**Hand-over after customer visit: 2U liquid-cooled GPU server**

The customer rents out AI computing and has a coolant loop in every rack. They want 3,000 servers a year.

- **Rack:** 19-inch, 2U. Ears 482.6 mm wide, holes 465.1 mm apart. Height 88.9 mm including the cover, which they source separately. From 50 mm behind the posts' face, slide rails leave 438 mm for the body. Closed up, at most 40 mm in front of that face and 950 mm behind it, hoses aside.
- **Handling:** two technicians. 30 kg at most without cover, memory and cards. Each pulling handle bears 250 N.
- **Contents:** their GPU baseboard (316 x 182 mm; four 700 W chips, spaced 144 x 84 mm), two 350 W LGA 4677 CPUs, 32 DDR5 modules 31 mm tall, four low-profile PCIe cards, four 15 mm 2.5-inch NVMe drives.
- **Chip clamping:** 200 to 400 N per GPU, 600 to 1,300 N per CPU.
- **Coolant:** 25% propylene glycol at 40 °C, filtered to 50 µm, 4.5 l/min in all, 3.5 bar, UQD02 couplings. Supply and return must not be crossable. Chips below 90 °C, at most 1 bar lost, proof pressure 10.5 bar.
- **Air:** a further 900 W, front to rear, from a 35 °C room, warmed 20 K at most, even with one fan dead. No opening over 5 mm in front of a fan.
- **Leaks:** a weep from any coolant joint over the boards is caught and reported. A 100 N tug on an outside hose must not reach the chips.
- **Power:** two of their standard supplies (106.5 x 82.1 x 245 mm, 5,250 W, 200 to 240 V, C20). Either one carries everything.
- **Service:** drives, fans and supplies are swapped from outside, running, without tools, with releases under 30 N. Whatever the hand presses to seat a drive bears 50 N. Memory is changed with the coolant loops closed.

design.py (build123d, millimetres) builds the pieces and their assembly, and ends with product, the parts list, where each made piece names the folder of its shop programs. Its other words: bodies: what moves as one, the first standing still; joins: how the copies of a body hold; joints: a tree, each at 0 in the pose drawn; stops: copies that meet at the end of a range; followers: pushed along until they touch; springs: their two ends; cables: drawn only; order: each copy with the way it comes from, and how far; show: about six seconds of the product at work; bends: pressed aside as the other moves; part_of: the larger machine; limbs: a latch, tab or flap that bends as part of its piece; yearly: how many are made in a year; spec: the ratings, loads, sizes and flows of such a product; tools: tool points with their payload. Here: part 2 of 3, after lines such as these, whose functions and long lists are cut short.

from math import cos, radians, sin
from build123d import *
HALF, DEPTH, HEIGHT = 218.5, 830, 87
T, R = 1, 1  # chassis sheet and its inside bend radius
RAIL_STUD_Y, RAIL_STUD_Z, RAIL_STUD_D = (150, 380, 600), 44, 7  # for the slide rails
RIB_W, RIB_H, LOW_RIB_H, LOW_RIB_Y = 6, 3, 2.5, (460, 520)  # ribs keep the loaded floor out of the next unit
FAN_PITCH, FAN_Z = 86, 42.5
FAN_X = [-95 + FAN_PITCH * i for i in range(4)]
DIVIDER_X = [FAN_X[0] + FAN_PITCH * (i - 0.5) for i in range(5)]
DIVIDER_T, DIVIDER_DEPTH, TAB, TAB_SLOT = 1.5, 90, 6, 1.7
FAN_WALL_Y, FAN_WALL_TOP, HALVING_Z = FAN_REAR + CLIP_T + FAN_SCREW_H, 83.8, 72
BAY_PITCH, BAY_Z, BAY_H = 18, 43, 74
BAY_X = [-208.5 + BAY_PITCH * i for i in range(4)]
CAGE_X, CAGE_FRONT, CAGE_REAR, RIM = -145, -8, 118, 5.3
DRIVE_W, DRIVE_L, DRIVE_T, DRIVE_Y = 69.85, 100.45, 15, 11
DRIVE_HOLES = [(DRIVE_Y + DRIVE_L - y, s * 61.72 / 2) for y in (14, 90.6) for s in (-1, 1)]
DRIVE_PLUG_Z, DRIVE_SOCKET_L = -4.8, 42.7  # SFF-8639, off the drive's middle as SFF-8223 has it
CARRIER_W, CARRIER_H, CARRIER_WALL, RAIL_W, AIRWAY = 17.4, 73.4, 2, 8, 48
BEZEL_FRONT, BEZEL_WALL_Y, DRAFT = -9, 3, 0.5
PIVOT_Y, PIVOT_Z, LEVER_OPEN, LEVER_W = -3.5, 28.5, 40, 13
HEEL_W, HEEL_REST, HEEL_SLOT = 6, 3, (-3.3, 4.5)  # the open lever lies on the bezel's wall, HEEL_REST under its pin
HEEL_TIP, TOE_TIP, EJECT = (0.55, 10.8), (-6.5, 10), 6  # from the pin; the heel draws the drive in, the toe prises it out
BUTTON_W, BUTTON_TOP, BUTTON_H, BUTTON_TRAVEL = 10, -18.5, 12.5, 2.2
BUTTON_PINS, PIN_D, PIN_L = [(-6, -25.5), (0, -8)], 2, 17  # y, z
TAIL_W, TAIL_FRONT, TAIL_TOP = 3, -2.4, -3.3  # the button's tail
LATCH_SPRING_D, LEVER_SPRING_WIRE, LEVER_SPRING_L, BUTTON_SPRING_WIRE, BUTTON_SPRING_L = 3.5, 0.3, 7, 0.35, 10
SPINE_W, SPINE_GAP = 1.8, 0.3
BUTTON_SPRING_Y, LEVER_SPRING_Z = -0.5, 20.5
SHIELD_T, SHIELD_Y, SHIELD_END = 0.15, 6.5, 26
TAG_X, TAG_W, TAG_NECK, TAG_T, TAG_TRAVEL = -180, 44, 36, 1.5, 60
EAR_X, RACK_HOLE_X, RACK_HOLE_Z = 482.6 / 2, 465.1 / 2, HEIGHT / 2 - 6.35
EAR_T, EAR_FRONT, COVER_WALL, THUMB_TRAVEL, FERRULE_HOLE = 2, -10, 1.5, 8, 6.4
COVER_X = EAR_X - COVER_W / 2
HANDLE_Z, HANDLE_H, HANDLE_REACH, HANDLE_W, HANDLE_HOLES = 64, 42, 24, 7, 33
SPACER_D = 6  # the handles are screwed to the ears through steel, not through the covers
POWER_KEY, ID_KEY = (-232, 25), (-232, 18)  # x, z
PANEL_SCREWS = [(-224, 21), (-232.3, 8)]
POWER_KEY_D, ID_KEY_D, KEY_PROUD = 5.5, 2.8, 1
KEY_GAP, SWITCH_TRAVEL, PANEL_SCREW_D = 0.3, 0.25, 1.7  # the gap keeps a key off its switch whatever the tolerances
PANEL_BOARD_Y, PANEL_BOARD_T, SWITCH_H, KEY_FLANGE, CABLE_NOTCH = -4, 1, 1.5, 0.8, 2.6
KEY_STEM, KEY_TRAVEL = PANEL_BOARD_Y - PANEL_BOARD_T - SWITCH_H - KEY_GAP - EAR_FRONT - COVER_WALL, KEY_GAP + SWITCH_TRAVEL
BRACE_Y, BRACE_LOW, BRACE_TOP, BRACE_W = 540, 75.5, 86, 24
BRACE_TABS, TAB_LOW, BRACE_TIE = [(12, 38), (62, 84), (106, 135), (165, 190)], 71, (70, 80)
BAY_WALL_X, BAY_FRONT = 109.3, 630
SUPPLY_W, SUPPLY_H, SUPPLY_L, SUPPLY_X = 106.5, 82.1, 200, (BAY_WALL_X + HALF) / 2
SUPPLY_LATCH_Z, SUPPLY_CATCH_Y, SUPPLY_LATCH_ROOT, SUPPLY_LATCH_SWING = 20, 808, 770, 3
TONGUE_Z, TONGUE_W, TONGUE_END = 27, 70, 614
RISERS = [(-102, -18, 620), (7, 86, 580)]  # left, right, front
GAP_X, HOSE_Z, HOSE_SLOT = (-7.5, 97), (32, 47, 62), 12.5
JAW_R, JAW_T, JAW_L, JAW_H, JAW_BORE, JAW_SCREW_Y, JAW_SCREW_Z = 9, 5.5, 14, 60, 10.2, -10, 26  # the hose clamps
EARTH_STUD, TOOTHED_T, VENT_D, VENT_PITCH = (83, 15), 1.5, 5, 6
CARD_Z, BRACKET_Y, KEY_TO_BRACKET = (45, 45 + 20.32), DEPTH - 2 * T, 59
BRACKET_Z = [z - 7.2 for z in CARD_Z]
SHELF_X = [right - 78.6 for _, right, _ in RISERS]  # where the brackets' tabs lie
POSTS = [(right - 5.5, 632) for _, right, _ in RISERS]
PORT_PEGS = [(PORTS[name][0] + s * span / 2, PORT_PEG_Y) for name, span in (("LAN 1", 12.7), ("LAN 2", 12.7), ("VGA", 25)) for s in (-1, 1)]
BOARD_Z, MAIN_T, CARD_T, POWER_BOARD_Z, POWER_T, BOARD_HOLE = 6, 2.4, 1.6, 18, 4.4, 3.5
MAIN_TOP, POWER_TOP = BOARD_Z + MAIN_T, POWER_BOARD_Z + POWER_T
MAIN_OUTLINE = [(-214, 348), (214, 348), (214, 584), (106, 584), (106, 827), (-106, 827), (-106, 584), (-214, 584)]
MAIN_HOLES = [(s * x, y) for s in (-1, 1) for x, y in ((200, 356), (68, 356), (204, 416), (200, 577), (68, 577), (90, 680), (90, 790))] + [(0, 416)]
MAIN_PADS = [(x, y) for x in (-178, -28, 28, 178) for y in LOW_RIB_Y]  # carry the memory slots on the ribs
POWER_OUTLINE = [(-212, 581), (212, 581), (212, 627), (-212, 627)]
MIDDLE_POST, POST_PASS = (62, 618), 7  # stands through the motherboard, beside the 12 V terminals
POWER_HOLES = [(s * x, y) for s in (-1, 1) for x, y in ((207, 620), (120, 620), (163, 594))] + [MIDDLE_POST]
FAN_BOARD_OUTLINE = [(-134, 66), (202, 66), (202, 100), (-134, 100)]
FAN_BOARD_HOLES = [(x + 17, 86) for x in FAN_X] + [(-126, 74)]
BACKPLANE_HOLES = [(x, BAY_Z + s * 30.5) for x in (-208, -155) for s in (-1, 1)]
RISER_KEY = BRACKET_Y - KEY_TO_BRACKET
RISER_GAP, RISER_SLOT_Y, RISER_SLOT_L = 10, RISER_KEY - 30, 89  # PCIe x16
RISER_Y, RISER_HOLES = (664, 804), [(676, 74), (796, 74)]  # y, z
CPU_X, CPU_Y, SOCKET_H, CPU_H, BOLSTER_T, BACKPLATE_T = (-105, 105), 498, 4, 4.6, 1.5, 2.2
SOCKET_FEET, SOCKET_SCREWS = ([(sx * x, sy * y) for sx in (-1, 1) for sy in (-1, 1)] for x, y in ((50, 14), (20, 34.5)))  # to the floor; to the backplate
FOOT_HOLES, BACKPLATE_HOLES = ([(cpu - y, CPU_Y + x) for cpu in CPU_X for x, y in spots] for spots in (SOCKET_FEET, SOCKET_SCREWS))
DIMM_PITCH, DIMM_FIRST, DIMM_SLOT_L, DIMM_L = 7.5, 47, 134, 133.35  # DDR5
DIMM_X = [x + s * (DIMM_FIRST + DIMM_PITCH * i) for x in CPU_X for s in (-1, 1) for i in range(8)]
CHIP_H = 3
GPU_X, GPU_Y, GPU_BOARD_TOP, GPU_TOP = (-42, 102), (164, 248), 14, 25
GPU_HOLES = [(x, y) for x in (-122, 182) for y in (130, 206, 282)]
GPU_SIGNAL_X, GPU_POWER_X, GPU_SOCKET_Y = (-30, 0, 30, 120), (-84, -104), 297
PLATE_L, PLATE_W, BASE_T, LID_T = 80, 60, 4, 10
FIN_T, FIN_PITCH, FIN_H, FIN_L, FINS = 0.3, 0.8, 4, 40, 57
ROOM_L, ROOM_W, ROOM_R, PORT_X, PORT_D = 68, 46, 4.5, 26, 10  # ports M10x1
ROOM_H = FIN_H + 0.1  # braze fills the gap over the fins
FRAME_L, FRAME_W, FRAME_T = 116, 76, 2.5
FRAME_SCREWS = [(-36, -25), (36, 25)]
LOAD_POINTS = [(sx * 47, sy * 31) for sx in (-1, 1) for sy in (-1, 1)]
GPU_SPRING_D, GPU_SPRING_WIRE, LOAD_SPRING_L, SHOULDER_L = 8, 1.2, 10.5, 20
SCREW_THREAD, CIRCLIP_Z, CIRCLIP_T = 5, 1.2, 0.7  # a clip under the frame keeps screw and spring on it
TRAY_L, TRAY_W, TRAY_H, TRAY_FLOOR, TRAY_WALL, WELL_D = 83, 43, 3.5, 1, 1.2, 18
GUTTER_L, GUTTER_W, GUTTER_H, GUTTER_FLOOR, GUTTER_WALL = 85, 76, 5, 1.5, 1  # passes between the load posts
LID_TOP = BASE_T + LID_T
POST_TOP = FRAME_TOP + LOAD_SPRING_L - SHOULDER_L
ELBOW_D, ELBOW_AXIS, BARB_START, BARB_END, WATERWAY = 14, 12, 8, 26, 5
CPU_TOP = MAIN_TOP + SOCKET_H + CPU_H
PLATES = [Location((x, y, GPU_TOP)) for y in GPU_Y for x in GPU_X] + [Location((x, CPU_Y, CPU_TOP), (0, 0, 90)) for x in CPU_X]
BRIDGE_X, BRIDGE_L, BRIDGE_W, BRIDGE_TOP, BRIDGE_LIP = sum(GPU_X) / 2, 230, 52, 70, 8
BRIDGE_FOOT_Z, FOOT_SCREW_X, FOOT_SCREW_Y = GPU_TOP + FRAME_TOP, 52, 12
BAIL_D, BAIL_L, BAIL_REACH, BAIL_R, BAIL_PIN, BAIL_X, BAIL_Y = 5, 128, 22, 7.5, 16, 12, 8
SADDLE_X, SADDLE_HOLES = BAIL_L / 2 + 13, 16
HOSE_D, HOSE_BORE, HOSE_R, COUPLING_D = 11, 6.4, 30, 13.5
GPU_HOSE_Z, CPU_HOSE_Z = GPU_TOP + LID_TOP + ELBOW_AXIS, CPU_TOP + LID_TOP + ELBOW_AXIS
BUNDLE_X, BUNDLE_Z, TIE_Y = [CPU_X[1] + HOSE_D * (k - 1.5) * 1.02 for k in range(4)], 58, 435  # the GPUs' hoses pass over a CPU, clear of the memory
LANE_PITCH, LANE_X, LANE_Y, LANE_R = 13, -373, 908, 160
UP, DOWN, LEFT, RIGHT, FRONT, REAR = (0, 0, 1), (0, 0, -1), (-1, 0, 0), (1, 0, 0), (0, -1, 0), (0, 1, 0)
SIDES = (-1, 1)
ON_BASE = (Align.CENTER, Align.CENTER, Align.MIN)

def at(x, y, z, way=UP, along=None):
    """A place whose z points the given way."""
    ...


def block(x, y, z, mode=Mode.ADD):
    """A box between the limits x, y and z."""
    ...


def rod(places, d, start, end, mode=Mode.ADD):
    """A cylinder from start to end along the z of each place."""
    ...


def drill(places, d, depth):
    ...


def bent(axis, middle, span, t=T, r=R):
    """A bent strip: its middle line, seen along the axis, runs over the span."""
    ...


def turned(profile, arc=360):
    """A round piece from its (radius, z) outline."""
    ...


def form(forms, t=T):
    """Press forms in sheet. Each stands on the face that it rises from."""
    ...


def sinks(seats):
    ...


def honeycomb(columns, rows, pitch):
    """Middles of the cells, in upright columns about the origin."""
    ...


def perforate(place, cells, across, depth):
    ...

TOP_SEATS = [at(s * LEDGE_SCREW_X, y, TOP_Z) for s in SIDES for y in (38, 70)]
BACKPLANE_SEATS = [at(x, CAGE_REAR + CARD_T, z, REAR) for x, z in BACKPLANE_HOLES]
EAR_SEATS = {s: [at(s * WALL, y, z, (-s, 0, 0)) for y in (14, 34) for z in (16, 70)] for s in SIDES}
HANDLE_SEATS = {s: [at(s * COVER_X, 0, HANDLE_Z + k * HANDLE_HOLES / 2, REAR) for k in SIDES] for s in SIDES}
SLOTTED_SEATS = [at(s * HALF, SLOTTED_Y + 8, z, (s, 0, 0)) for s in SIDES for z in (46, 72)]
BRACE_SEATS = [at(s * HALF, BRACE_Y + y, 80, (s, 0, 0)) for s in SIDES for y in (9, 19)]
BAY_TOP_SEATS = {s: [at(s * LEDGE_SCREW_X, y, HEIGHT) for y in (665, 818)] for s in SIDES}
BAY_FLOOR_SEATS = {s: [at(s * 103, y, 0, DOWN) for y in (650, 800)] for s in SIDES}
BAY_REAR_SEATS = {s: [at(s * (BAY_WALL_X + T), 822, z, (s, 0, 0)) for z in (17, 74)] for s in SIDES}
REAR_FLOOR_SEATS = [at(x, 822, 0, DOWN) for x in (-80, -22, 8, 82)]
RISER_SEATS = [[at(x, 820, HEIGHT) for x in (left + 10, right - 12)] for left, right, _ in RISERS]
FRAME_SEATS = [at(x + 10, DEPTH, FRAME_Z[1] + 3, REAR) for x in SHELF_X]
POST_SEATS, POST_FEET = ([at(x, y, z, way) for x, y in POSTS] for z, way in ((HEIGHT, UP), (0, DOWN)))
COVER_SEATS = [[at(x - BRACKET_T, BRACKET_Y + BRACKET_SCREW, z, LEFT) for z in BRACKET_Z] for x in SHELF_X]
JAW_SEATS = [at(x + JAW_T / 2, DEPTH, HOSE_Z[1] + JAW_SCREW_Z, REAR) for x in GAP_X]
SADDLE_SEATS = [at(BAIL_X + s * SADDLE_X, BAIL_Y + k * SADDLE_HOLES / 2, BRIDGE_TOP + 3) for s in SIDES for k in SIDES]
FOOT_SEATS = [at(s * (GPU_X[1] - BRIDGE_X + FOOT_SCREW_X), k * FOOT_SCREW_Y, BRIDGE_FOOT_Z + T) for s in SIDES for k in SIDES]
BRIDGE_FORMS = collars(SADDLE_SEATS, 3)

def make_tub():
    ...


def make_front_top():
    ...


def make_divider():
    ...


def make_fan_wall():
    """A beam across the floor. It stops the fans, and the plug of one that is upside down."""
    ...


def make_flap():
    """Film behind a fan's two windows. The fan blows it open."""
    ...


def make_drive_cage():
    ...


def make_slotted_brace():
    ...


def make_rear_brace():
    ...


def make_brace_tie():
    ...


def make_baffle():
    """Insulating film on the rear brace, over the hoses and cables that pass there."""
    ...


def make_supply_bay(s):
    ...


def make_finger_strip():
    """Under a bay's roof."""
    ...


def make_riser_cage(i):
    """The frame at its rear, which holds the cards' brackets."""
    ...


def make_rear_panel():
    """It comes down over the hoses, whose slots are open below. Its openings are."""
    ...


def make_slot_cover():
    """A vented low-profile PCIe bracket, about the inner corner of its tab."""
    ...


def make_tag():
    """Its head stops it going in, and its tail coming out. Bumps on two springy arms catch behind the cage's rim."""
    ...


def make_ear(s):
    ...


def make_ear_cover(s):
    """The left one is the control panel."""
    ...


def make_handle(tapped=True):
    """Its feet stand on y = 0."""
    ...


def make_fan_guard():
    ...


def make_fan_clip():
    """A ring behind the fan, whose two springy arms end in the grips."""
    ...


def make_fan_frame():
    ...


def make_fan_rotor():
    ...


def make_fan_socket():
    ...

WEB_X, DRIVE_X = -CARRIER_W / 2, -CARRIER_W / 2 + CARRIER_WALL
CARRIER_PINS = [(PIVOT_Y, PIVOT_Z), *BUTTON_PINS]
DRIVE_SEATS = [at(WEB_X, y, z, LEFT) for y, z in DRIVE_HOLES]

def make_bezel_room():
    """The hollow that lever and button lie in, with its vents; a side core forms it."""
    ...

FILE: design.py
def make_carrier():
    half, back = CARRIER_H / 2, BEZEL_WALL_Y + CARRIER_WALL
    side = Plane.YZ.offset(WEB_X)
    with BuildPart() as carrier:
        with BuildSketch(side):  # bezel
            Polygon((BEZEL_FRONT, -half), (back, -half), (back, half - 2.2), (-1, half - 2.2), (-1, half), (BEZEL_FRONT, half), align=None)
        extrude(amount=CARRIER_W, taper=DRAFT)
        block((WEB_X, DRIVE_X), (back - 1, DRIVE_Y + DRIVE_L), (-half + 0.1, half - 0.1))  # web
        block((WEB_X, DRIVE_X), (back, DRIVE_Y + DRIVE_L), (-AIRWAY / 2, AIRWAY / 2), Mode.SUBTRACT)  # air passes along the drive
        block((DRIVE_X - SHIELD_T, DRIVE_X), (back, SHIELD_END + 0.5), (-half + 2.2, half - 2.2), Mode.SUBTRACT)  # for the shield's tabs
        with BuildSketch(side):  # rails
            with Locations(*[(DRIVE_Y + DRIVE_L / 2, s * (half - 0.8)) for s in SIDES]):
                Rectangle(DRIVE_L, 1.6)
        extrude(amount=RAIL_W, taper=DRAFT)
        add(make_bezel_room(), mode=Mode.SUBTRACT)
        drill([at(WEB_X, y, z, LEFT) for y, z in CARRIER_PINS], PIN_D - 0.02, CARRIER_W)
        form(sinks(DRIVE_SEATS), CARRIER_WALL)
    return carrier.part


def make_shield():
    """Closes the bay's mouth with fingers on all four sides, and earths the drive by its front screws."""
    y, tab, t, r = SHIELD_Y, DRIVE_X - SHIELD_T / 2, SHIELD_T, 4 * SHIELD_T
    finger = lambda start, crest, rise: [(start, y), (crest - rise, y), (crest, y + 8), (crest - rise / 2, y + 11)]
    with BuildPart() as shield:
        for x, z in (((-7.5, 7.5), (-22, 22)), ((-5.8, 7.5), (-34, 34))):
            block(x, (y - t / 2, y + t / 2), z)
        for s in SIDES:
            bent("z", [(-5.8, y), (tab, y), (tab, SHIELD_END)], (s * 26, s * 34), t, r)
            bent("x", [(y, s * z) for z, y in finger(34, BAY_H / 2 + 0.1, 2.2)], (4.5, 7.5), t, r)
            for k in SIDES:
                bent("z", [(s * x, y) for x, y in finger(7.5, BAY_PITCH / 2, 0.6)], (k * 6, k * 16), t, r)
        drill([at(x, y + t, z, REAR) for x, z in honeycomb(1, 4, 4.9)], 3.8, 2 * t)
        drill([at(DRIVE_X, y, z, RIGHT) for y, z in DRIVE_HOLES[2:]], 3.3, t)
    return shield.part


def make_lever():
    """About its pin. The heel stands in a slot of the cage's roof, the toe before the rim, the tip behind the button's lip."""
    face, tip, tail = BEZEL_FRONT - PIVOT_Y, BUTTON_TOP - PIVOT_Z, (TAIL_FRONT - SPINE_GAP - PIVOT_Y, TAIL_TOP + 1 - PIVOT_Z)
    back, wall = BEZEL_WALL_Y - LEVER_SPRING_L - PIVOT_Y, BEZEL_WALL_Y - SPINE_GAP - PIVOT_Y
    under = lambda y: (y, (y * sin(radians(LEVER_OPEN)) - HEEL_REST) / cos(radians(LEVER_OPEN)))
    with BuildPart() as lever:
        with BuildSketch(Plane.YZ):
            Polygon((face, 2), (face, tip + 0.3), (face + 0.9, tip + 0.3), (face + 0.9, tip - 1.7), (face + 1.6, tip - 1.7), (face + 3, tip - 0.3),
                    (face + 3, -14), (back, -12), (back, -4), (0, -3), (2, -2.2), (3, 0), (2, 2.4), (0, 3), align=None)
        extrude(amount=LEVER_W / 2, both=True, taper=DRAFT)
        with BuildSketch(Plane.YZ):  # toe and heel
            Polygon(under(1), under(8), (2.4, HEEL_TIP[1]), HEEL_TIP, (0.2, 4), (-2, 4), TOE_TIP, (-8.3, 8.7), (face, 1), align=None)
        extrude(amount=HEEL_W / 2, both=True)
        with BuildSketch(Plane.YZ):  # spine, which hands a push on the shut lever to the bezel's wall
            Polygon((face + 2, -11), (face + 2, tip + 1), (tail[0], tip + 3), tail, (wall, tail[1]), (wall, -15), (back, -11), align=None)
        extrude(amount=SPINE_W / 2, both=True)
        for s in SIDES:  # vents
            for z in range(-42, -17, 8):
                block((s * 3.6, s * LEVER_W), (face, 0), (z - 3, z + 3), Mode.SUBTRACT)
        rod([at(0, back, LEVER_SPRING_Z - PIVOT_Z, REAR)], 2.4, -0.5, 1.5)
        rod([at(0, 0, 0, RIGHT)], PIN_D + 0.2, -LEVER_W, LEVER_W, Mode.SUBTRACT)
    return lever.part


def make_button():
    """Slides down on two pins, far apart so that it can't cock, to free the lever."""
    face, back, low, deck = BEZEL_FRONT - 1, BEZEL_WALL_Y - 0.2, BUTTON_TOP - BUTTON_H, BUTTON_TOP - 2
    seat = -CARRIER_H / 2 + CARRIER_WALL + BUTTON_SPRING_L
    with BuildPart() as button:
        with BuildSketch(Plane.YZ):
            Polygon((face, low), (BUTTON_SPRING_Y - 2, low), (BUTTON_SPRING_Y - 2, seat), (BUTTON_SPRING_Y + 2, seat), (BUTTON_SPRING_Y + 2, low), (back, low),
                    (back, deck), (face + 1.7, deck), (face + 1.7, BUTTON_TOP), (face + 1.2, BUTTON_TOP), (face, BUTTON_TOP - 1.2), align=None)
        extrude(amount=BUTTON_W / 2, both=True, taper=DRAFT)
        block((-TAIL_W / 2, TAIL_W / 2), (TAIL_FRONT, back - 0.1), (deck - 1, TAIL_TOP))
        with BuildSketch(Plane.YZ):
            with Locations(*[(y, z + BUTTON_TRAVEL / 2) for y, z in BUTTON_PINS]):
                SlotOverall(PIN_D + BUTTON_TRAVEL, PIN_D + 0.2, rotation=90)
        extrude(amount=BUTTON_W, both=True, mode=Mode.SUBTRACT)
        rod([at(0, BUTTON_SPRING_Y, seat, DOWN)], 2.4, -0.5, 2.5)
    return button.part


def make_drive():
    end = DRIVE_Y + DRIVE_L
    with BuildPart() as drive:
        block((DRIVE_X, DRIVE_X + DRIVE_T), (DRIVE_Y, end), (-DRIVE_W / 2, DRIVE_W / 2))
        block((DRIVE_X, DRIVE_X + 7), (end - 5, end), (DRIVE_PLUG_Z - 22.5, DRIVE_PLUG_Z + 22.5), Mode.SUBTRACT)
        block((DRIVE_X + 2.9, DRIVE_X + 4.1), (end - 5, end), (DRIVE_PLUG_Z - 18, DRIVE_PLUG_Z + 18))  # contact tongue
        drill([at(DRIVE_X, y, z, LEFT) for y, z in DRIVE_HOLES], 3, 4)
    return drive.part


def make_drive_socket():
    end = DRIVE_Y + DRIVE_L
    with BuildPart() as socket:
        block((DRIVE_X + 0.9, DRIVE_X + 6.1), (end - 5, CAGE_REAR), (-DRIVE_SOCKET_L / 2, DRIVE_SOCKET_L / 2))
        block((DRIVE_X + 2.8, DRIVE_X + 4.2), (end - 5, end + 0.5), (-18.2, 18.2), Mode.SUBTRACT)
        chamfer(socket.faces().sort_by(Axis.Y)[0].inner_wires()[0].edges(), 1.2)
    return socket.part


# ---------------------------------------------------------------- boards
def make_board(outline, holes, t, d=BOARD_HOLE):
    with BuildPart() as board:
        with BuildSketch():
            Polygon(*outline, align=None)
            with Locations(*holes):
                Circle(d / 2, mode=Mode.SUBTRACT)
        extrude(amount=t, dir=UP)
    return board.part


def rectangle(x, y):
    return [(x[0], y[0]), (x[1], y[0]), (x[1], y[1]), (x[0], y[1])]


BACKPLANE_OUTLINE = rectangle((-216, -141.5), (7, 79))  # in x and z
BACKPLANE_VENTS, BACKPLANE_VENT = [(x + 6, 40) for x in BAY_X], (36, 7)

PANEL_OUTLINE = rectangle((-239.4, -220.7), (2, 31))  # in x and z
RISER_TAB = (RISER_SLOT_Y - 42.15, RISER_SLOT_Y + 42.15)
FINGERS_Z = 11.6
RISER_OUTLINE = [(RISER_Y[0], 20), *[corner for a, b in ((RISER_TAB[0], RISER_KEY - 0.95), (RISER_KEY + 0.95, RISER_TAB[1]))
                                     for corner in ((a, 20), (a, FINGERS_Z), (b, FINGERS_Z), (b, 20))], *rectangle(RISER_Y, (20, 80))[1:]]  # in y and z


def make_motherboard():
    with BuildPart() as board:
        add(make_board(MAIN_OUTLINE, MAIN_HOLES + FOOT_HOLES + BACKPLATE_HOLES, MAIN_T))
        for spots, d in ((PORT_PEGS, 3.2), ([MIDDLE_POST, *POSTS], POST_PASS)):
            drill([at(x, y, MAIN_T) for x, y in spots], d, MAIN_T)
    return board.part


def make_power_board():
    return make_board(POWER_OUTLINE, POWER_HOLES, POWER_T)


def make_fan_board():
    return make_board(FAN_BOARD_OUTLINE, FAN_BOARD_HOLES, CARD_T)

def make_backplane():
    with BuildPart() as board:
        add(make_board(BACKPLANE_OUTLINE, BACKPLANE_HOLES, CARD_T))
        with BuildSketch(), Locations(*BACKPLANE_VENTS):
            SlotOverall(*BACKPLANE_VENT, rotation=90)
        extrude(amount=CARD_T, mode=Mode.SUBTRACT)
    return board.part


def make_panel_board():
    return make_board(PANEL_OUTLINE, PANEL_SCREWS, PANEL_BOARD_T, PANEL_SCREW_D + 0.3)


def make_riser_card():
    return make_board([(-y, z) for y, z in RISER_OUTLINE], [(-y, z) for y, z in RISER_HOLES], CARD_T)


def make_memory_slot():
    with BuildPart() as slot:
        Box(6.3, DIMM_SLOT_L, 6, align=ON_BASE)
        block((-0.7, 0.7), (-DIMM_L / 2, DIMM_L / 2), (2, 6), Mode.SUBTRACT)
    return slot.part


def make_memory_latch():
    with BuildPart() as latch:
        with BuildSketch(Plane.YZ):
            Polygon((0, 0), (4.5, 0), (4.5, 8), (8, 12), (8, 14), (0, 14), align=None)
        extrude(amount=2.8, both=True)
    return latch.part


def make_riser_slot():
    with BuildPart() as slot:
        Box(7.5, RISER_SLOT_L, 11, align=ON_BASE)
        block((-0.85, 0.85), (-42.3, 42.3), (FINGERS_Z - MAIN_TOP, 11), Mode.SUBTRACT)
        with Locations((0, RISER_KEY - RISER_SLOT_Y, 0)):
            Box(7.5, 1.78, 10, align=ON_BASE)  # key
    return slot.part


def load_posts(foot):
    """Tapped posts for a cold plate's four screws; z = 0 is the top of the chip."""
    rod([at(x, y, 0) for x, y in LOAD_POINTS], 8, foot, POST_TOP)
    drill([at(x, y, POST_TOP) for x, y in LOAD_POINTS], 4, 8)


def make_cpu_socket():
    """LGA 4677 with its bolster, in one piece."""
    top = BOLSTER_T - CPU_H - SOCKET_H
    with BuildPart() as socket:
        block((-FRAME_L / 2, FRAME_L / 2), (-FRAME_W / 2, FRAME_W / 2), (top - BOLSTER_T, top))
        block((-41, 41), (-30.5, 30.5), (top, -CPU_H + 1.6))
        block((-38.8, 38.8), (-28.3, 28.3), (-CPU_H, 0), Mode.SUBTRACT)
        drill([at(x, y, top) for x, y in SOCKET_FEET + SOCKET_SCREWS], BOARD_HOLE, BOLSTER_T)
        load_posts(top)
    return socket.part


def make_backplate():
    """Under the board, with an insulating film, and a window for the capacitors."""
    with BuildPart() as plate:
        with BuildSketch():
            RectangleRounded(FRAME_L, FRAME_W, 4)
            with Locations((-10, 0)):
                Rectangle(12, 58, mode=Mode.SUBTRACT)
        extrude(amount=-BACKPLATE_T)
        for spots, d in ((SOCKET_FEET, 6), (SOCKET_SCREWS, 3)):
            drill([at(x, y, 0) for x, y in spots], d, BACKPLATE_T)
    return plate.part


def make_cpu():
    with BuildPart() as cpu:
        block((-38.75, 38.75), (-28.25, 28.25), (-CPU_H, -3))
        block((-34, 34), (-24, 24), (-3, 0))
    return cpu.part


def make_gpu():
    with BuildPart() as gpu:
        block((-70, 70), (-39, 39), (GPU_BOARD_TOP - GPU_TOP, -4))
        block((-28, 28), (-24, 24), (-4, 0))
        load_posts(-4)
    return gpu.part


def make_gpu_board():
    with BuildPart() as board:
        block((-128, 188), (122, 304), (BOARD_Z, GPU_BOARD_TOP))
        drill([at(x, y, GPU_BOARD_TOP) for x, y in GPU_HOLES], 3.4, GPU_BOARD_TOP)
        for x, w in [(x, 26) for x in GPU_SIGNAL_X] + [(x, 16) for x in GPU_POWER_X]:
            block((x - w / 2, x + w / 2), (GPU_SOCKET_Y - 6, GPU_SOCKET_Y + 6), (GPU_BOARD_TOP, GPU_BOARD_TOP + 12))
    return board.part


def make_chip(l, w):
    with BuildPart() as chip:
        Box(l, w, CHIP_H, align=ON_BASE)
    return chip.part


SINK_BASE, SINK_FIN = 3, 1.2
CHIP_SINK, REGULATOR_SINK = (46.2, 26, 17, 10), (66, 36, 22, 16)  # width, length, height, fins


def make_heat_sink(w, l, h, fins):
    with BuildPart() as sink:
        with BuildSketch(Plane.XZ):
            Rectangle(w, SINK_BASE, align=(Align.CENTER, Align.MIN))
            with GridLocations((w - SINK_FIN) / (fins - 1), 0, fins, 1):
                Rectangle(SINK_FIN, h, align=(Align.CENTER, Align.MIN))
        extrude(amount=l / 2, both=True)
    return sink.part


def make_switch():
    with BuildPart() as switch:
        Box(5.2, 5.2, 1, align=ON_BASE)
        drill([at(0, 0, 1)], 2.1, 0.5)
    return switch.part


def make_switch_stem():
    """A dome under it pushes it back."""
    return turned([(0, 0.5 + SWITCH_TRAVEL), (1, 0.5 + SWITCH_TRAVEL), (1, SWITCH_H), (0, SWITCH_H)])


def make_key(d):
    """Stands just off its switch, and is captive behind the panel by its flange."""
    r, rim, z, face = d / 2, d / 2 + KEY_FLANGE, KEY_STEM, KEY_STEM + COVER_WALL + KEY_PROUD
    return turned([(0, 0), (1, 0), (1.05, z - 1), (rim, z - 1), (rim, z), (r, z), (r - 0.05, face), (0, face)])


# ---------------------------------------------------------------- supply, about the middle of its underside's width
INLET = (25, 33, 21)
INLETS = [at(35, BAY_FRONT + T + SUPPLY_L - INLET[2], z, REAR) for z in (24, 60)]


def make_inlet():
    """IEC 60320 C20, whose earth pin makes first."""
    with BuildPart() as inlet:
        Box(*INLET, align=ON_BASE)
        block((-10.5, 10.5), (-14.5, 14.5), (1, INLET[2]), Mode.SUBTRACT)
        for x, y, length in ((-4, -6.5, 15), (-4, 6.5, 15), (4, 0, 18)):
            block((x - 1, x + 1), (y - 3, y + 3), (1, 1 + length))
    return inlet.part


def make_supply():
    half, front, low = SUPPLY_W / 2, BAY_FRONT + T, T
    rear, top = front + SUPPLY_L, low + SUPPLY_H
    with BuildPart() as supply:
        block((-half, half), (front, rear), (low, top))
        chamfer(supply.edges().filter_by(Axis.Y), 1)
        block((-half + 7, half - 2), (front + 1, rear - 22), (low + 2, top - 2), Mode.SUBTRACT)
        block((-half + 7, 14), (rear - 22, rear - 1), (low + 2, top - 2), Mode.SUBTRACT)
        for place, columns, rows in ((at(2, front, 58, FRONT), 8, 3), (at(2, front, 12, FRONT), 8, 1), (at(-16, rear, 42, REAR), 5, 6)):
            perforate(place, honeycomb(columns, rows, 6), 4.8, 1)
        with Locations(*INLETS):
            Box(*INLET, align=ON_BASE, mode=Mode.SUBTRACT)
        bent("x", [(rear, 12), (rear + 26, 12), (rear + 26, 72), (rear, 72)], (15, 20), 4, 5)
        block((-TONGUE_W / 2, TONGUE_W / 2), (TONGUE_END, front), (TONGUE_Z - 0.8, TONGUE_Z + 0.8))  # gold fingers
        block((-half, -half + 5), (SUPPLY_LATCH_ROOT, rear), (SUPPLY_LATCH_Z - 5.5, SUPPLY_LATCH_Z + 5.5), Mode.SUBTRACT)
    return supply.part


def make_supply_latch():
    x, y = -SUPPLY_W / 2, SUPPLY_CATCH_Y
    with BuildPart() as latch:
        with BuildSketch(Plane.XY.offset(SUPPLY_LATCH_Z)):
            Polygon((x, SUPPLY_LATCH_ROOT), (x + 1.5, SUPPLY_LATCH_ROOT), (x + 1.5, DEPTH + 18), (x, DEPTH + 18), (x, y), (x - 1.7, y), (x, y - 8), align=None)
        extrude(amount=5, both=True)
    return latch.part


def make_supply_socket():
    with BuildPart() as socket:
        block((-39, 39), (TONGUE_END - 6, 627), (POWER_TOP, TONGUE_Z + 5))
        block((-TONGUE_W / 2 - 0.6, TONGUE_W / 2 + 0.6), (TONGUE_END - 0.5, 627), (TONGUE_Z - 1, TONGUE_Z + 1), Mode.SUBTRACT)
        chamfer(socket.faces().sort_by(Axis.Y)[-1].inner_wires()[0].edges(), 1.6)
    return socket.part


# ---------------------------------------------------------------- cold plate, about the middle of its chip face
def make_plate_base():
    """Lies on its chip; the phase-change film between them is left out."""
    with BuildPart() as base:
        Box(PLATE_L, PLATE_W, BASE_T, align=ON_BASE)
        with BuildSketch(Plane.XY.offset(BASE_T)):
            with GridLocations(0, FIN_PITCH, 1, FINS):
                Rectangle(FIN_L, FIN_T)
        extrude(amount=FIN_H)
    return base.part


def make_plate_lid():
    with BuildPart() as lid:
        Box(PLATE_L, PLATE_W, LID_T, align=ON_BASE)
        with BuildSketch():
            RectangleRounded(ROOM_L, ROOM_W, ROOM_R)
        extrude(amount=ROOM_H, mode=Mode.SUBTRACT)
        drill([at(s * PORT_X, 0, LID_T) for s in SIDES], PORT_D, LID_T)
        drill([at(x, y, LID_T) for x, y in FRAME_SCREWS], 3, LID_T)  # M3
    return lid.part


def make_load_frame():
    """Spreads the springs' force over the soft, brazed plate."""
    with BuildPart() as frame:
        with BuildSketch():
            RectangleRounded(FRAME_L, FRAME_W, 5)
            for spots, d in ((LOAD_POINTS, 5.4), ([(s * PORT_X, 0) for s in SIDES], WELL_D), (FRAME_SCREWS, 3.4), (FRAME_TAPS, 3)):
                with Locations(*spots):
                    Circle(d / 2, mode=Mode.SUBTRACT)
        extrude(amount=FRAME_T)
    return frame.part


FRAME_TAPS = [(s * FOOT_SCREW_X, k * FOOT_SCREW_Y) for s in SIDES for k in SIDES]


def make_drip_tray():
    """Lies on the frame, under the hose joints, with the leak cord in it. Two wells seal on the lid round the elbows' threads.."""
    wells = [at(s * PORT_X, 0, 0) for s in SIDES]
    with BuildPart() as tray:
        with BuildSketch():
            RectangleRounded(TRAY_L, TRAY_W, 4)
        extrude(amount=TRAY_H)
        with BuildSketch(Plane.XY.offset(TRAY_H)):
            RectangleRounded(TRAY_L - 2 * TRAY_WALL, TRAY_W - 2 * TRAY_WALL, 4 - TRAY_WALL)
        extrude(amount=TRAY_FLOOR - TRAY_H, mode=Mode.SUBTRACT)
        rod(wells, WELL_D + 0.2, -FRAME_T - 0.3, 0)
        rod(wells, WELL_D - 2, -FRAME_T - 0.3, TRAY_FLOOR, Mode.SUBTRACT)
    return tray.part


def make_seam_gutter():
    """Glued round a cold plate's base, below the brazed seam, with a leak cord in it."""
    with BuildPart() as gutter:
        with BuildSketch():
            RectangleRounded(GUTTER_L, GUTTER_W, 3)
            Rectangle(PLATE_L, PLATE_W, mode=Mode.SUBTRACT)
        extrude(amount=GUTTER_H)
        with BuildSketch(Plane.XY.offset(GUTTER_H)):
            RectangleRounded(GUTTER_L - 2 * GUTTER_WALL, GUTTER_W - 2 * GUTTER_WALL, 3 - GUTTER_WALL)
        extrude(amount=GUTTER_FLOOR - GUTTER_H, mode=Mode.SUBTRACT)
    return gutter.part


def make_spring(d, wire, length):
    return turned([(d / 2 - wire, 0), (d / 2, 0), (d / 2, length), (d / 2 - wire, length)])


def make_elbow():
    """Taper thread M10x1, set in sealant."""
    tail = [at(0, 0, ELBOW_AXIS, RIGHT)]
    with BuildPart() as elbow:
        rod([at(0, 0, 0)], PORT_D, -5.5, 0)
        rod([at(0, 0, 0)], ELBOW_D, 0, ELBOW_AXIS + 6)
        for s in SIDES:  # flats for a 12 mm spanner
            block((-ELBOW_D, ELBOW_D), (s * 6, s * ELBOW_D), (7, ELBOW_AXIS + 6), Mode.SUBTRACT)
        rod(tail, 9.5, 0, BARB_START)
        rod(tail, HOSE_BORE, 0, BARB_END)
        rod(tail, WATERWAY, 0, BARB_END, Mode.SUBTRACT)
        rod([at(0, 0, 0)], 6.5, -5.5, ELBOW_AXIS + 3.5, Mode.SUBTRACT)
    return elbow.part


def make_bridge():
    """About the middle between its two plates, on the tub's underside."""
    leg, top, foot, lip = (BRIDGE_L - T) / 2, BRIDGE_TOP - T / 2, BRIDGE_FOOT_Z + T / 2, (BRIDGE_W - T) / 2
    with BuildPart() as bridge:
        bent("y", [(-leg - 15, foot), (-leg, foot), (-leg, top), (leg, top), (leg, foot), (leg + 15, foot)], (-lip + 3, lip - 3))
        bent("x", [(-lip, BRIDGE_TOP - BRIDGE_LIP), (-lip, top), (lip, top), (lip, BRIDGE_TOP - BRIDGE_LIP)], (-leg + 3, leg - 3))
        drill(FOOT_SEATS, 3.4, T)
        form(BRIDGE_FORMS)
    return bridge.part


def make_bail():
    """A folding handle, about its hinge."""
    half = [(BAIL_L / 2, -BAIL_REACH), (BAIL_L / 2, 0), (BAIL_L / 2 + BAIL_PIN, 0)]
    with BuildPart() as bail:
        with BuildLine() as path:
            FilletPolyline(*[(-x, y) for x, y in half[::-1]], *half, radius=BAIL_R)
        with BuildSketch(Plane(path.wire() ^ 0)):
            Circle(BAIL_D / 2)
        sweep(path=path.wire())
    return bail.part


def make_saddle():
    with BuildPart() as saddle:
        with BuildSketch(Plane.YZ):
            Rectangle(SADDLE_HOLES + 7, 3, align=(Align.CENTER, Align.MIN))
            with Locations((0, BAIL_D / 2)):
                Circle(BAIL_D / 2 + 2.2)
            split(bisect_by=Plane.XZ, keep=Keep.BOTTOM)
        extrude(amount=5, both=True)
        with BuildSketch():
            RectangleRounded(10, SADDLE_HOLES + 7, 2)
        extrude(amount=8, taper=1, mode=Mode.INTERSECT)
        with BuildSketch(Plane.YZ.offset(-5)):  # closed at the outer end, which keeps the bail in
            SlotOverall(2 * BAIL_D + 0.4, BAIL_D + 0.3, rotation=90)
        extrude(amount=5.2 + BAIL_L / 2 + BAIL_PIN - SADDLE_X, mode=Mode.SUBTRACT)
        drill([at(0, s * SADDLE_HOLES / 2, 3) for s in SIDES], 3.3, 3)
    return saddle.part


# ---------------------------------------------------------------- hoses
def port(plate, end, heading):
    """An elbow on a cold plate, whose barb points along the heading."""
    return Location((PLATES[plate] * Pos(end * PORT_X, 0, LID_TOP)).position, (0, 0, heading))


def barb(elbow, along):
    return tuple((elbow * Pos(along, 0, ELBOW_AXIS)).position)


def tail(gap, level, *end):
    """A fourth number is a bend's radius."""
    lane, x, z, floor = 3 * gap + level, GAP_X[gap], HOSE_Z[level], COUPLING_D / 2
    out, back = LANE_X - LANE_PITCH * lane, LANE_Y + LANE_PITCH * lane
    turn = [(out, end[0], floor, 120)] if len(end) > 2 else []
    return [(x, DEPTH + 14, z), (x, back, floor + 4 + 9 * level), (-130, back, floor), (out, back, floor, LANE_R + LANE_PITCH * lane), *turn, (*end[-2:], floor)]


def bundle(k):
    """Under the slotted brace, and up over the CPUs' link hose."""
    return [(BUNDLE_X[k], 362, GPU_HOSE_Z - 1), (BUNDLE_X[k], 398, BUNDLE_Z)]


LOW, MID, HIGH = HOSE_Z
OUTSIDE_HOSES = {  # the elbow that each starts from, and its corners
    "CPU return": (port(4, 1, 90), [(CPU_X[0], 590, CPU_HOSE_Z), (GAP_X[0], 590, LOW), *tail(0, 0, 672, -300, 582)]),
    "Rear return": (port(2, -1, 90), [(-68, 280, GPU_HOSE_Z), (-68, 322, 62), (BUNDLE_X[0], 322, 50), *bundle(0), (BUNDLE_X[0], 584, BUNDLE_Z), (GAP_X[0], 584, MID),
                                      *tail(0, 1, 672, -342, 610)]),
    "Front return": (port(0, -1, 60), [barb(port(0, -1, 60), 48), (-44, 268, GPU_HOSE_Z), (-44, 303, 57), (BUNDLE_X[1], 303, 50), *bundle(1), (BUNDLE_X[1], 540, BUNDLE_Z),
                                       (BUNDLE_X[1], 598, HIGH), (GAP_X[0], 598, HIGH), *tail(0, 2, 668, -356, 604)]),
    "CPU supply": (port(5, 1, 90), [(CPU_X[1], 557, CPU_HOSE_Z), (GAP_X[1], 595, LOW), *tail(1, 0, 662, -366, 590)]),
    "Rear supply": (port(3, 1, 90), [(128, 290, GPU_HOSE_Z), *bundle(3), (BUNDLE_X[3], 515, BUNDLE_Z), (203, 515, 65), (203, 598, HIGH), (GAP_X[1], 598, HIGH),
                                     *tail(1, 2, -438, 698)]),
    "Front supply": (port(1, 1, 120), [barb(port(1, 1, 120), 48), (104, 275, GPU_HOSE_Z), (BUNDLE_X[2], 315, 50), *bundle(2), (BUNDLE_X[2], 552, BUNDLE_Z), (BUNDLE_X[2], 585, MID), (GAP_X[1], 620, MID),
                                       *tail(1, 1, 690, -417, 646)]),
}
LINK_ELBOWS = [port(0, 1, 0), port(1, -1, 180), port(2, 1, 0), port(3, -1, 180), port(4, -1, -90), port(5, -1, -90)]
ELBOWS = [elbow for elbow, _ in OUTSIDE_HOSES.values()] + LINK_ELBOWS
HOSES = {name: [barb(elbow, BARB_START), *corners] for name, (elbow, corners) in OUTSIDE_HOSES.items()}
HOSES["CPU link"] = [barb(ELBOWS[10], BARB_START), *[(x, 412, CPU_HOSE_Z) for x in CPU_X], barb(ELBOWS[11], BARB_START)]
GPU_LINK_L = GPU_X[1] - GPU_X[0] - 2 * PORT_X - 2 * BARB_START
CRIMP_D, CRIMP_L, CRIMP_COLLAR, CLAMP_W, SLEEVE_RIB = HOSE_D - 0.8, 16, 2, 7, 3


def toward(start, end, along=0):
    """A place on the line from start to end, whose z points along it."""
    way = (Vector(end[:3]) - Vector(start[:3])).normalized()
    return Location(Plane(Vector(start[:3]) + way * along, z_dir=way))


HOSE_ENDS = [toward(HOSES[name][-1], HOSES[name][-2]) * Rot(180, 0, 0) for name in OUTSIDE_HOSES]
SLEEVES = [toward(*HOSES["Rear return"][2:4], 36), toward(*HOSES["Front return"][3:5], 31)]


def make_hose(name):
    corners = HOSES[name]
    with BuildPart() as hose:
        with BuildLine() as path:
            FilletPolyline(*[c[:3] for c in corners], radius=[(*c, HOSE_R)[3] for c in corners[1:-1]])
        with BuildSketch(Plane(path.wire() ^ 0)):
            Circle(HOSE_D / 2)
            Circle(HOSE_BORE / 2, mode=Mode.SUBTRACT)
        sweep(path=path.wire())
    return hose.part


def make_tube(d, bore, length):
    return turned([(bore / 2, 0), (d / 2, 0), (d / 2, length), (bore / 2, length)])

def make_ear_clamp():
    """Pinched shut from above, where no crimping die has room."""
    with BuildPart() as clamp:
        add(make_tube(CRIMP_D + 1.2, CRIMP_D, CLAMP_W))
        block((-2.5, 2.5), (CRIMP_D / 2, CRIMP_D / 2 + 3), (0, CLAMP_W))
    return clamp.part


def make_sleeve():
    """Corrugated and slit; it springs shut on the hose."""
    bore = HOSE_D / 2 - 0.1
    ribs = [(bore + r, SLEEVE_RIB * (k + z)) for k in range(25) for r, z in ((0.5, 0), (1.3, 0.2), (1.3, 0.55), (0.5, 0.75))]
    return turned([(bore, 0), *ribs, (bore, ribs[-1][1])], 345)


JAW_SCREW, JAW_TAP, JAW_FIX = at(JAW_T, JAW_SCREW_Y, JAW_SCREW_Z, RIGHT), at(0, JAW_SCREW_Y, -JAW_SCREW_Z, LEFT), at(JAW_T / 2, 0, JAW_SCREW_Z, REAR)
JAW_AXES = [at(0, 0, z - MID, FRONT) for z in HOSE_Z]


def make_jaw_bores():
    r = JAW_BORE / 2
    return copies(turned([(0, 0), (r + 1, 0), (r, 1), (r, JAW_L - 1), (r + 1, JAW_L), (0, JAW_L)]), JAW_AXES)


def make_hose_clamp(drilled=True):
    """Two alike squeeze three hoses, and hand a pull on them to the rear panel."""
    with BuildPart() as jaw:
        block((0, JAW_T), (-JAW_L, 0), (-JAW_H / 2, JAW_H / 2))
        rod(JAW_AXES, 2 * JAW_R, 0, JAW_L)
        with BuildSketch(Plane.YZ), Locations((-JAW_L / 2, 0)):
            RectangleRounded(JAW_L, JAW_H, 1.5)
        extrude(amount=JAW_R + 1, taper=1, mode=Mode.INTERSECT)
        add(make_jaw_bores(), mode=Mode.SUBTRACT)
        if drilled:
            drill([JAW_SCREW], 3.4, JAW_T)
            drill([JAW_TAP], 3, JAW_T)  # M3
            drill([JAW_FIX], 3, 4)
    return jaw.part


def make_cable_tie():
    """Round the four hoses of the GPUs."""
    width = BUNDLE_X[-1] - BUNDLE_X[0] + HOSE_D
    with BuildPart() as tie:
        with BuildSketch(Plane.XZ):
            SlotOverall(width + 2.2, HOSE_D + 2.2)
            with Locations((width / 4, HOSE_D / 2 + 2.5)):
                Rectangle(6, 4)
            SlotOverall(width - 0.2, HOSE_D - 0.2, mode=Mode.SUBTRACT)
        extrude(amount=2.4, both=True)
    return tie.part

def make_coupling(plug):
    """UQD02, with its barb below z = 0."""
    bore, body = 2.35, COUPLING_D / 2
    nose = [(body, 12), (5, 13), (5, 20), (4, 21), (4, 24), (5, 25), (5, 27), (6.65 / 2, 29), (6.65 / 2, 42), (bore, 42)] if plug else \
           [(body, 10), (5.6, 11), (5.6, 22), (body, 23), (body, 44), (5.1, 44), (5.1, 36), (6.72 / 2, 34), (6.72 / 2, 20), (bore, 20)]
    return turned([(bore, -18), (HOSE_BORE / 2, -18), (HOSE_BORE / 2, 0), (CRIMP_D / 2, 0), (CRIMP_D / 2, CRIMP_COLLAR), (body, CRIMP_COLLAR), *nose])


# ---------------------------------------------------------------- standard parts
def make_pan_screw(d, length, head, height, key=0):
    """The head has a cross recess, or a socket for a key."""
    with BuildPart() as screw:
        add(turned([(0, -length), (d / 2, -length), (d / 2, 0), (head / 2, 0), (head / 2, 0.4 * height), (0.28 * head, height), (0, height)]))
        perforate(at(0, 0, height), [(0, 0)], key, 1.3) if key else recess(height, d)
    return screw.part


def make_flat_screw(d, length, head):
    with BuildPart() as screw:
        add(turned([(0, -length), (d / 2, -length), (d / 2, (d - head) / 2), (head / 2, 0), (0, 0)]))
        recess(0, d)
    return screw.part


def recess(top, d):
    with Locations((0, 0, top)):
        Box(0.8 * d, 0.2 * d, 0.4 * d, mode=Mode.SUBTRACT)
        Box(0.2 * d, 0.8 * d, 0.4 * d, mode=Mode.SUBTRACT)


def make_shoulder_screw():
    with BuildPart() as screw:
        groove = [(2.5, CIRCLIP_Z), (2, CIRCLIP_Z), (2, CIRCLIP_Z + CIRCLIP_T + 0.05), (2.5, CIRCLIP_Z + CIRCLIP_T + 0.05)]
        add(turned([(0, -SCREW_THREAD), (2, -SCREW_THREAD), (2, 0), (2.5, 0), *groove, (2.5, SHOULDER_L), (4.5, SHOULDER_L), (4.5, SHOULDER_L + 4), (0, SHOULDER_L + 4)]))
        perforate(at(0, 0, SHOULDER_L + 4), [(0, 0)], 2.5, 2)
    return screw.part


def make_circlip():
    with BuildPart() as clip:
        add(make_tube(9, 4, CIRCLIP_T))
        block((-5, 0), (-1.7, 1.7), (0, CIRCLIP_T), Mode.SUBTRACT)
    return clip.part


def make_hexagon(across, length, d, depth):
    """A nut or a post, tapped from both ends."""
    with BuildPart() as piece:
        with BuildSketch():
            RegularPolygon(across / 2, 6, major_radius=False)
        extrude(amount=length)
        drill([at(0, 0, length), at(0, 0, 0, DOWN)], d, depth)
    return piece.part


def make_thumb_ferrule():
    return turned([(2.55, 0.2), (FERRULE_HOLE / 2, 0.2), (FERRULE_HOLE / 2, EAR_T), (4.1, EAR_T), (4.1, 11), (2, 11), (2, 9.5), (2.55, 9.5)])


def make_thumb_screw():
    with BuildPart() as screw:
        add(turned([(0, -THUMB_TRAVEL), (2.5, -THUMB_TRAVEL), (2.5, 9.5 - THUMB_TRAVEL), (1.9, 9.5 - THUMB_TRAVEL), (1.9, 11), (5, 11), (5, 18), (4.2, 19), (0, 19)]))
        recess(19, 5)
    return screw.part


def make_rail_stud():
    """Pressed in from inside, up to its head; its button passes the hole."""
    r = RAIL_STUD_D / 2
    return turned([(0, -0.5), (r + 1, -0.5), (r + 1, 0), (r, 0), (r, T), (2, T), (2, 2.6), (r - 0.1, 2.6), (r - 0.1, 3.6), (0, 3.6)])


def make_pin():
    """Its knurl stands 0.1 proud and bites into the carrier."""
    return turned([(0, 0), (0.8, 0), (1, 0.2), (1, PIN_L - 0.2), (0.8, PIN_L), (0, PIN_L)])


# ---------------------------------------------------------------- where the copies stand
HERE = Location()
FANS = [Pos(x, 0, FAN_Z) for x in FAN_X]
BAYS = [Pos(x, 0, BAY_Z) for x in BAY_X]
SUPPLIES = [Pos(s * SUPPLY_X, 0, 0) for s in SIDES]
BRIDGES = [Pos(BRIDGE_X, y, 0) for y in GPU_Y]
BAIL_AXIS = Pos(BAIL_X, BAIL_Y, BRIDGE_TOP + BAIL_D / 2)
LOAD_SCREWS = [plate * Location((x, y, POST_TOP), (0, 0, 180 * (x < 0))) for plate in PLATES for x, y in LOAD_POINTS]
HOSE_CLAMPS = [Location((x, DEPTH - T, MID), (0, turn, 0)) for x in GAP_X for turn in (0, 180)]
EARTH = at(EARTH_STUD[0], DEPTH - T, EARTH_STUD[1], REAR)
KEY_SEATS = [at(x, PANEL_BOARD_Y - PANEL_BOARD_T, z, FRONT) for x, z in (POWER_KEY, ID_KEY)]
THUMB_SEATS = [at(s * RACK_HOLE_X, 0, RACK_HOLE_Z, FRONT) for s in SIDES]
RISER_X = [right - RISER_GAP for _, right, _ in RISERS]
FLUSH_SEATS = {  # in the order of assembly
    "ears": EAR_SEATS[-1] + EAR_SEATS[1], "top": TOP_SEATS, "bay tops": BAY_TOP_SEATS[-1] + BAY_TOP_SEATS[1],
    "bay floors": BAY_FLOOR_SEATS[-1] + BAY_FLOOR_SEATS[1], "rear floor": REAR_FLOOR_SEATS, "rear sides": BAY_REAR_SEATS[-1] + BAY_REAR_SEATS[1],
    "posts": POST_FEET, "hose clamps": JAW_SEATS, "risers": RISER_SEATS[0] + RISER_SEATS[1] + POST_SEATS + FRAME_SEATS, "slotted": SLOTTED_SEATS, "brace": BRACE_SEATS}
BOARD_SEATS = {
    "fan board": [at(x, y, BOARD_Z + CARD_T) for x, y in FAN_BOARD_HOLES], "backplane": BACKPLANE_SEATS,
    "riser cards": [at(x - CARD_T, y, z, LEFT) for x in RISER_X for y, z in RISER_HOLES], "slot covers": COVER_SEATS[0] + COVER_SEATS[1],
    "feet": [bridge * seat for bridge in BRIDGES for seat in FOOT_SEATS]}
LONG_SEATS = {
    "motherboard": [at(x, y, MAIN_TOP) for x, y in MAIN_HOLES],
    "backplates": [at(x, y, MAIN_TOP + BOLSTER_T) for x, y in BACKPLATE_HOLES],
    "saddles": [bridge * seat for bridge in BRIDGES for seat in SADDLE_SEATS]}


def every(groups):
    return [seat for seats in groups.values() for seat in seats]


def copies(piece, places):
    return [place * piece for place in places]


if __name__ == "__main__":
    slot, latch = make_memory_slot(), make_memory_latch()
    assembly = Compound(children=[
        HERE * make_tub(),  # Tub-1
        HERE * make_front_top(),  # Front top-1
        *copies(make_divider(), [Pos(x, 0, 0) for x in DIVIDER_X]),  # Divider
        HERE * make_fan_wall(),  # Fan wall-1
        *copies(make_flap(), [Pos(x, FAN_WALL_Y + DIVIDER_T, 0) for x in FAN_X]),  # Flap
        HERE * make_drive_cage(),  # Drive cage-1
        HERE * make_slotted_brace(),  # Slotted brace-1
        HERE * make_rear_brace(),  # Rear brace-1
        Pos(BRACE_TIE[0], BRACE_Y + T / 2, TAB_LOW) * make_brace_tie(),  # Brace tie-1
        Pos(0, BRACE_Y + 12, BRACE_TOP) * make_baffle(),  # Baffle-1
        HERE * make_supply_bay(-1),  # Left supply bay-1
        HERE * make_supply_bay(1),  # Right supply bay-1
        *copies(make_finger_strip(), [Pos(s * 159, DEPTH - 2, HEIGHT - T) for s in SIDES]),  # Finger strip
        HERE * make_riser_cage(0),  # Left riser cage-1
        HERE * make_riser_cage(1),  # Right riser cage-1
        HERE * make_rear_panel(),  # Rear panel-1
        *copies(make_slot_cover(), [Pos(x, BRACKET_Y, z) for x in SHELF_X for z in BRACKET_Z]),  # Slot cover
        *copies(make_hexagon(5.5, HEIGHT - 2 * T, 3, 6), [Pos(x, y, T) for x, y in POSTS]),  # Riser post
        EARTH * turned([(0, 0), (2, 0), (2, 10), (0, 10)]),  # Earth stud-1
        EARTH * Pos(0, 0, T) * make_tube(8, 4.3, TOOTHED_T),  # Toothed washer-1
        EARTH * Pos(0, 0, T + TOOTHED_T) * make_hexagon(7, 3.2, 4, 3.2),  # Earth nut-1
        Pos(TAG_X, 0, T) * make_tag(),  # Service tag-1
        HERE * make_ear(-1),  # Left ear-1
        HERE * make_ear(1),  # Right ear-1
        HERE * make_ear_cover(-1),  # Control panel-1
        HERE * make_ear_cover(1),  # Ear cover-1
        *copies(make_handle(), [Pos(s * COVER_X, EAR_FRONT, HANDLE_Z) for s in SIDES]),  # Handle
        *copies(make_tube(SPACER_D, 4.3, -EAR_FRONT - EAR_T), [seat * Pos(0, 0, EAR_FRONT) for s in SIDES for seat in HANDLE_SEATS[s]]),  # Handle spacer
        *copies(make_thumb_ferrule(), THUMB_SEATS),  # Screw ferrule
        *copies(make_thumb_screw(), THUMB_SEATS),  # Thumb screw
        at(0, PANEL_BOARD_Y, 0, FRONT) * make_panel_board(),  # Panel board-1
        *copies(make_switch(), KEY_SEATS),  # Switch
        *copies(make_switch_stem(), KEY_SEATS),  # Switch stem
        KEY_SEATS[0] * Pos(0, 0, SWITCH_H + KEY_GAP) * make_key(POWER_KEY_D),  # Power key-1
        KEY_SEATS[1] * Pos(0, 0, SWITCH_H + KEY_GAP) * make_key(ID_KEY_D),  # Identify key-1
        *copies(make_fan_guard(), FANS),  # Fan guard
        *copies(make_fan_clip(), FANS),  # Fan clip
        *copies(make_fan_frame(), FANS),  # Fan
        *copies(make_fan_rotor(), FANS),  # Fan rotor
        *copies(make_fan_socket(), FANS),  # Fan socket
        *copies(make_carrier(), BAYS),  # Carrier
        *copies(make_lever(), [bay * Pos(0, PIVOT_Y, PIVOT_Z) for bay in BAYS]),  # Lever
        *copies(make_button(), BAYS),  # Button
        *copies(make_shield(), BAYS),  # Shield
        *copies(make_pin(), [bay * at(-PIN_L / 2, y, z, RIGHT) for bay in BAYS for y, z in CARRIER_PINS]),  # Pin
        *copies(make_spring(LATCH_SPRING_D, LEVER_SPRING_WIRE, LEVER_SPRING_L), [bay * at(0, BEZEL_WALL_Y, LEVER_SPRING_Z, FRONT) for bay in BAYS]),  # Lever spring
        *copies(make_spring(LATCH_SPRING_D, BUTTON_SPRING_WIRE, BUTTON_SPRING_L), [bay * Pos(0, BUTTON_SPRING_Y, CARRIER_WALL - CARRIER_H / 2) for bay in BAYS]),  # Button spring
        *copies(make_drive(), BAYS),  # Drive
        *copies(make_drive_socket(), [bay * Pos(0, 0, DRIVE_PLUG_Z) for bay in BAYS]),  # Drive socket
        at(0, CAGE_REAR + CARD_T, 0, FRONT) * make_backplane(),  # Backplane-1
        Pos(0, 0, BOARD_Z) * make_fan_board(),  # Fan board-1
        Pos(0, 0, BOARD_Z) * make_motherboard(),  # Motherboard-1
        Pos(0, 0, POWER_BOARD_Z) * make_power_board(),  # Power board-1
        *copies(make_riser_card(), [at(x, 0, 0, LEFT, FRONT) for x in RISER_X]),  # Riser card
        *copies(make_riser_slot(), [Pos(x - CARD_T / 2, RISER_SLOT_Y, MAIN_TOP) for x in RISER_X]),  # Riser slot
        *copies(make_riser_slot(), [at(x - CARD_T, RISER_SLOT_Y, z, LEFT, UP) for x in RISER_X for z in CARD_Z]),  # Card slot
        *copies(slot, [Pos(x, CPU_Y, MAIN_TOP) for x in DIMM_X[1::2]]),  # Blue memory slot
        *copies(slot, [Pos(x, CPU_Y, MAIN_TOP) for x in DIMM_X[::2]]),  # Black memory slot
        *copies(latch, [Location((x, CPU_Y + s * DIMM_SLOT_L / 2, MAIN_TOP), (0, 0, 90 - 90 * s)) for x in DIMM_X for s in SIDES]),  # Memory latch
        *copies(make_cpu_socket(), PLATES[4:]),  # CPU socket
        *copies(make_backplate(), [plate * Pos(0, 0, BOARD_Z - CPU_TOP) for plate in PLATES[4:]]),  # Backplate
        *copies(turned([(0, -LOW_RIB_H), (4.2, -LOW_RIB_H), (5, 0), (0, 0)]), [Pos(x, y, BOARD_Z) for x, y in MAIN_PADS]),  # Board pad
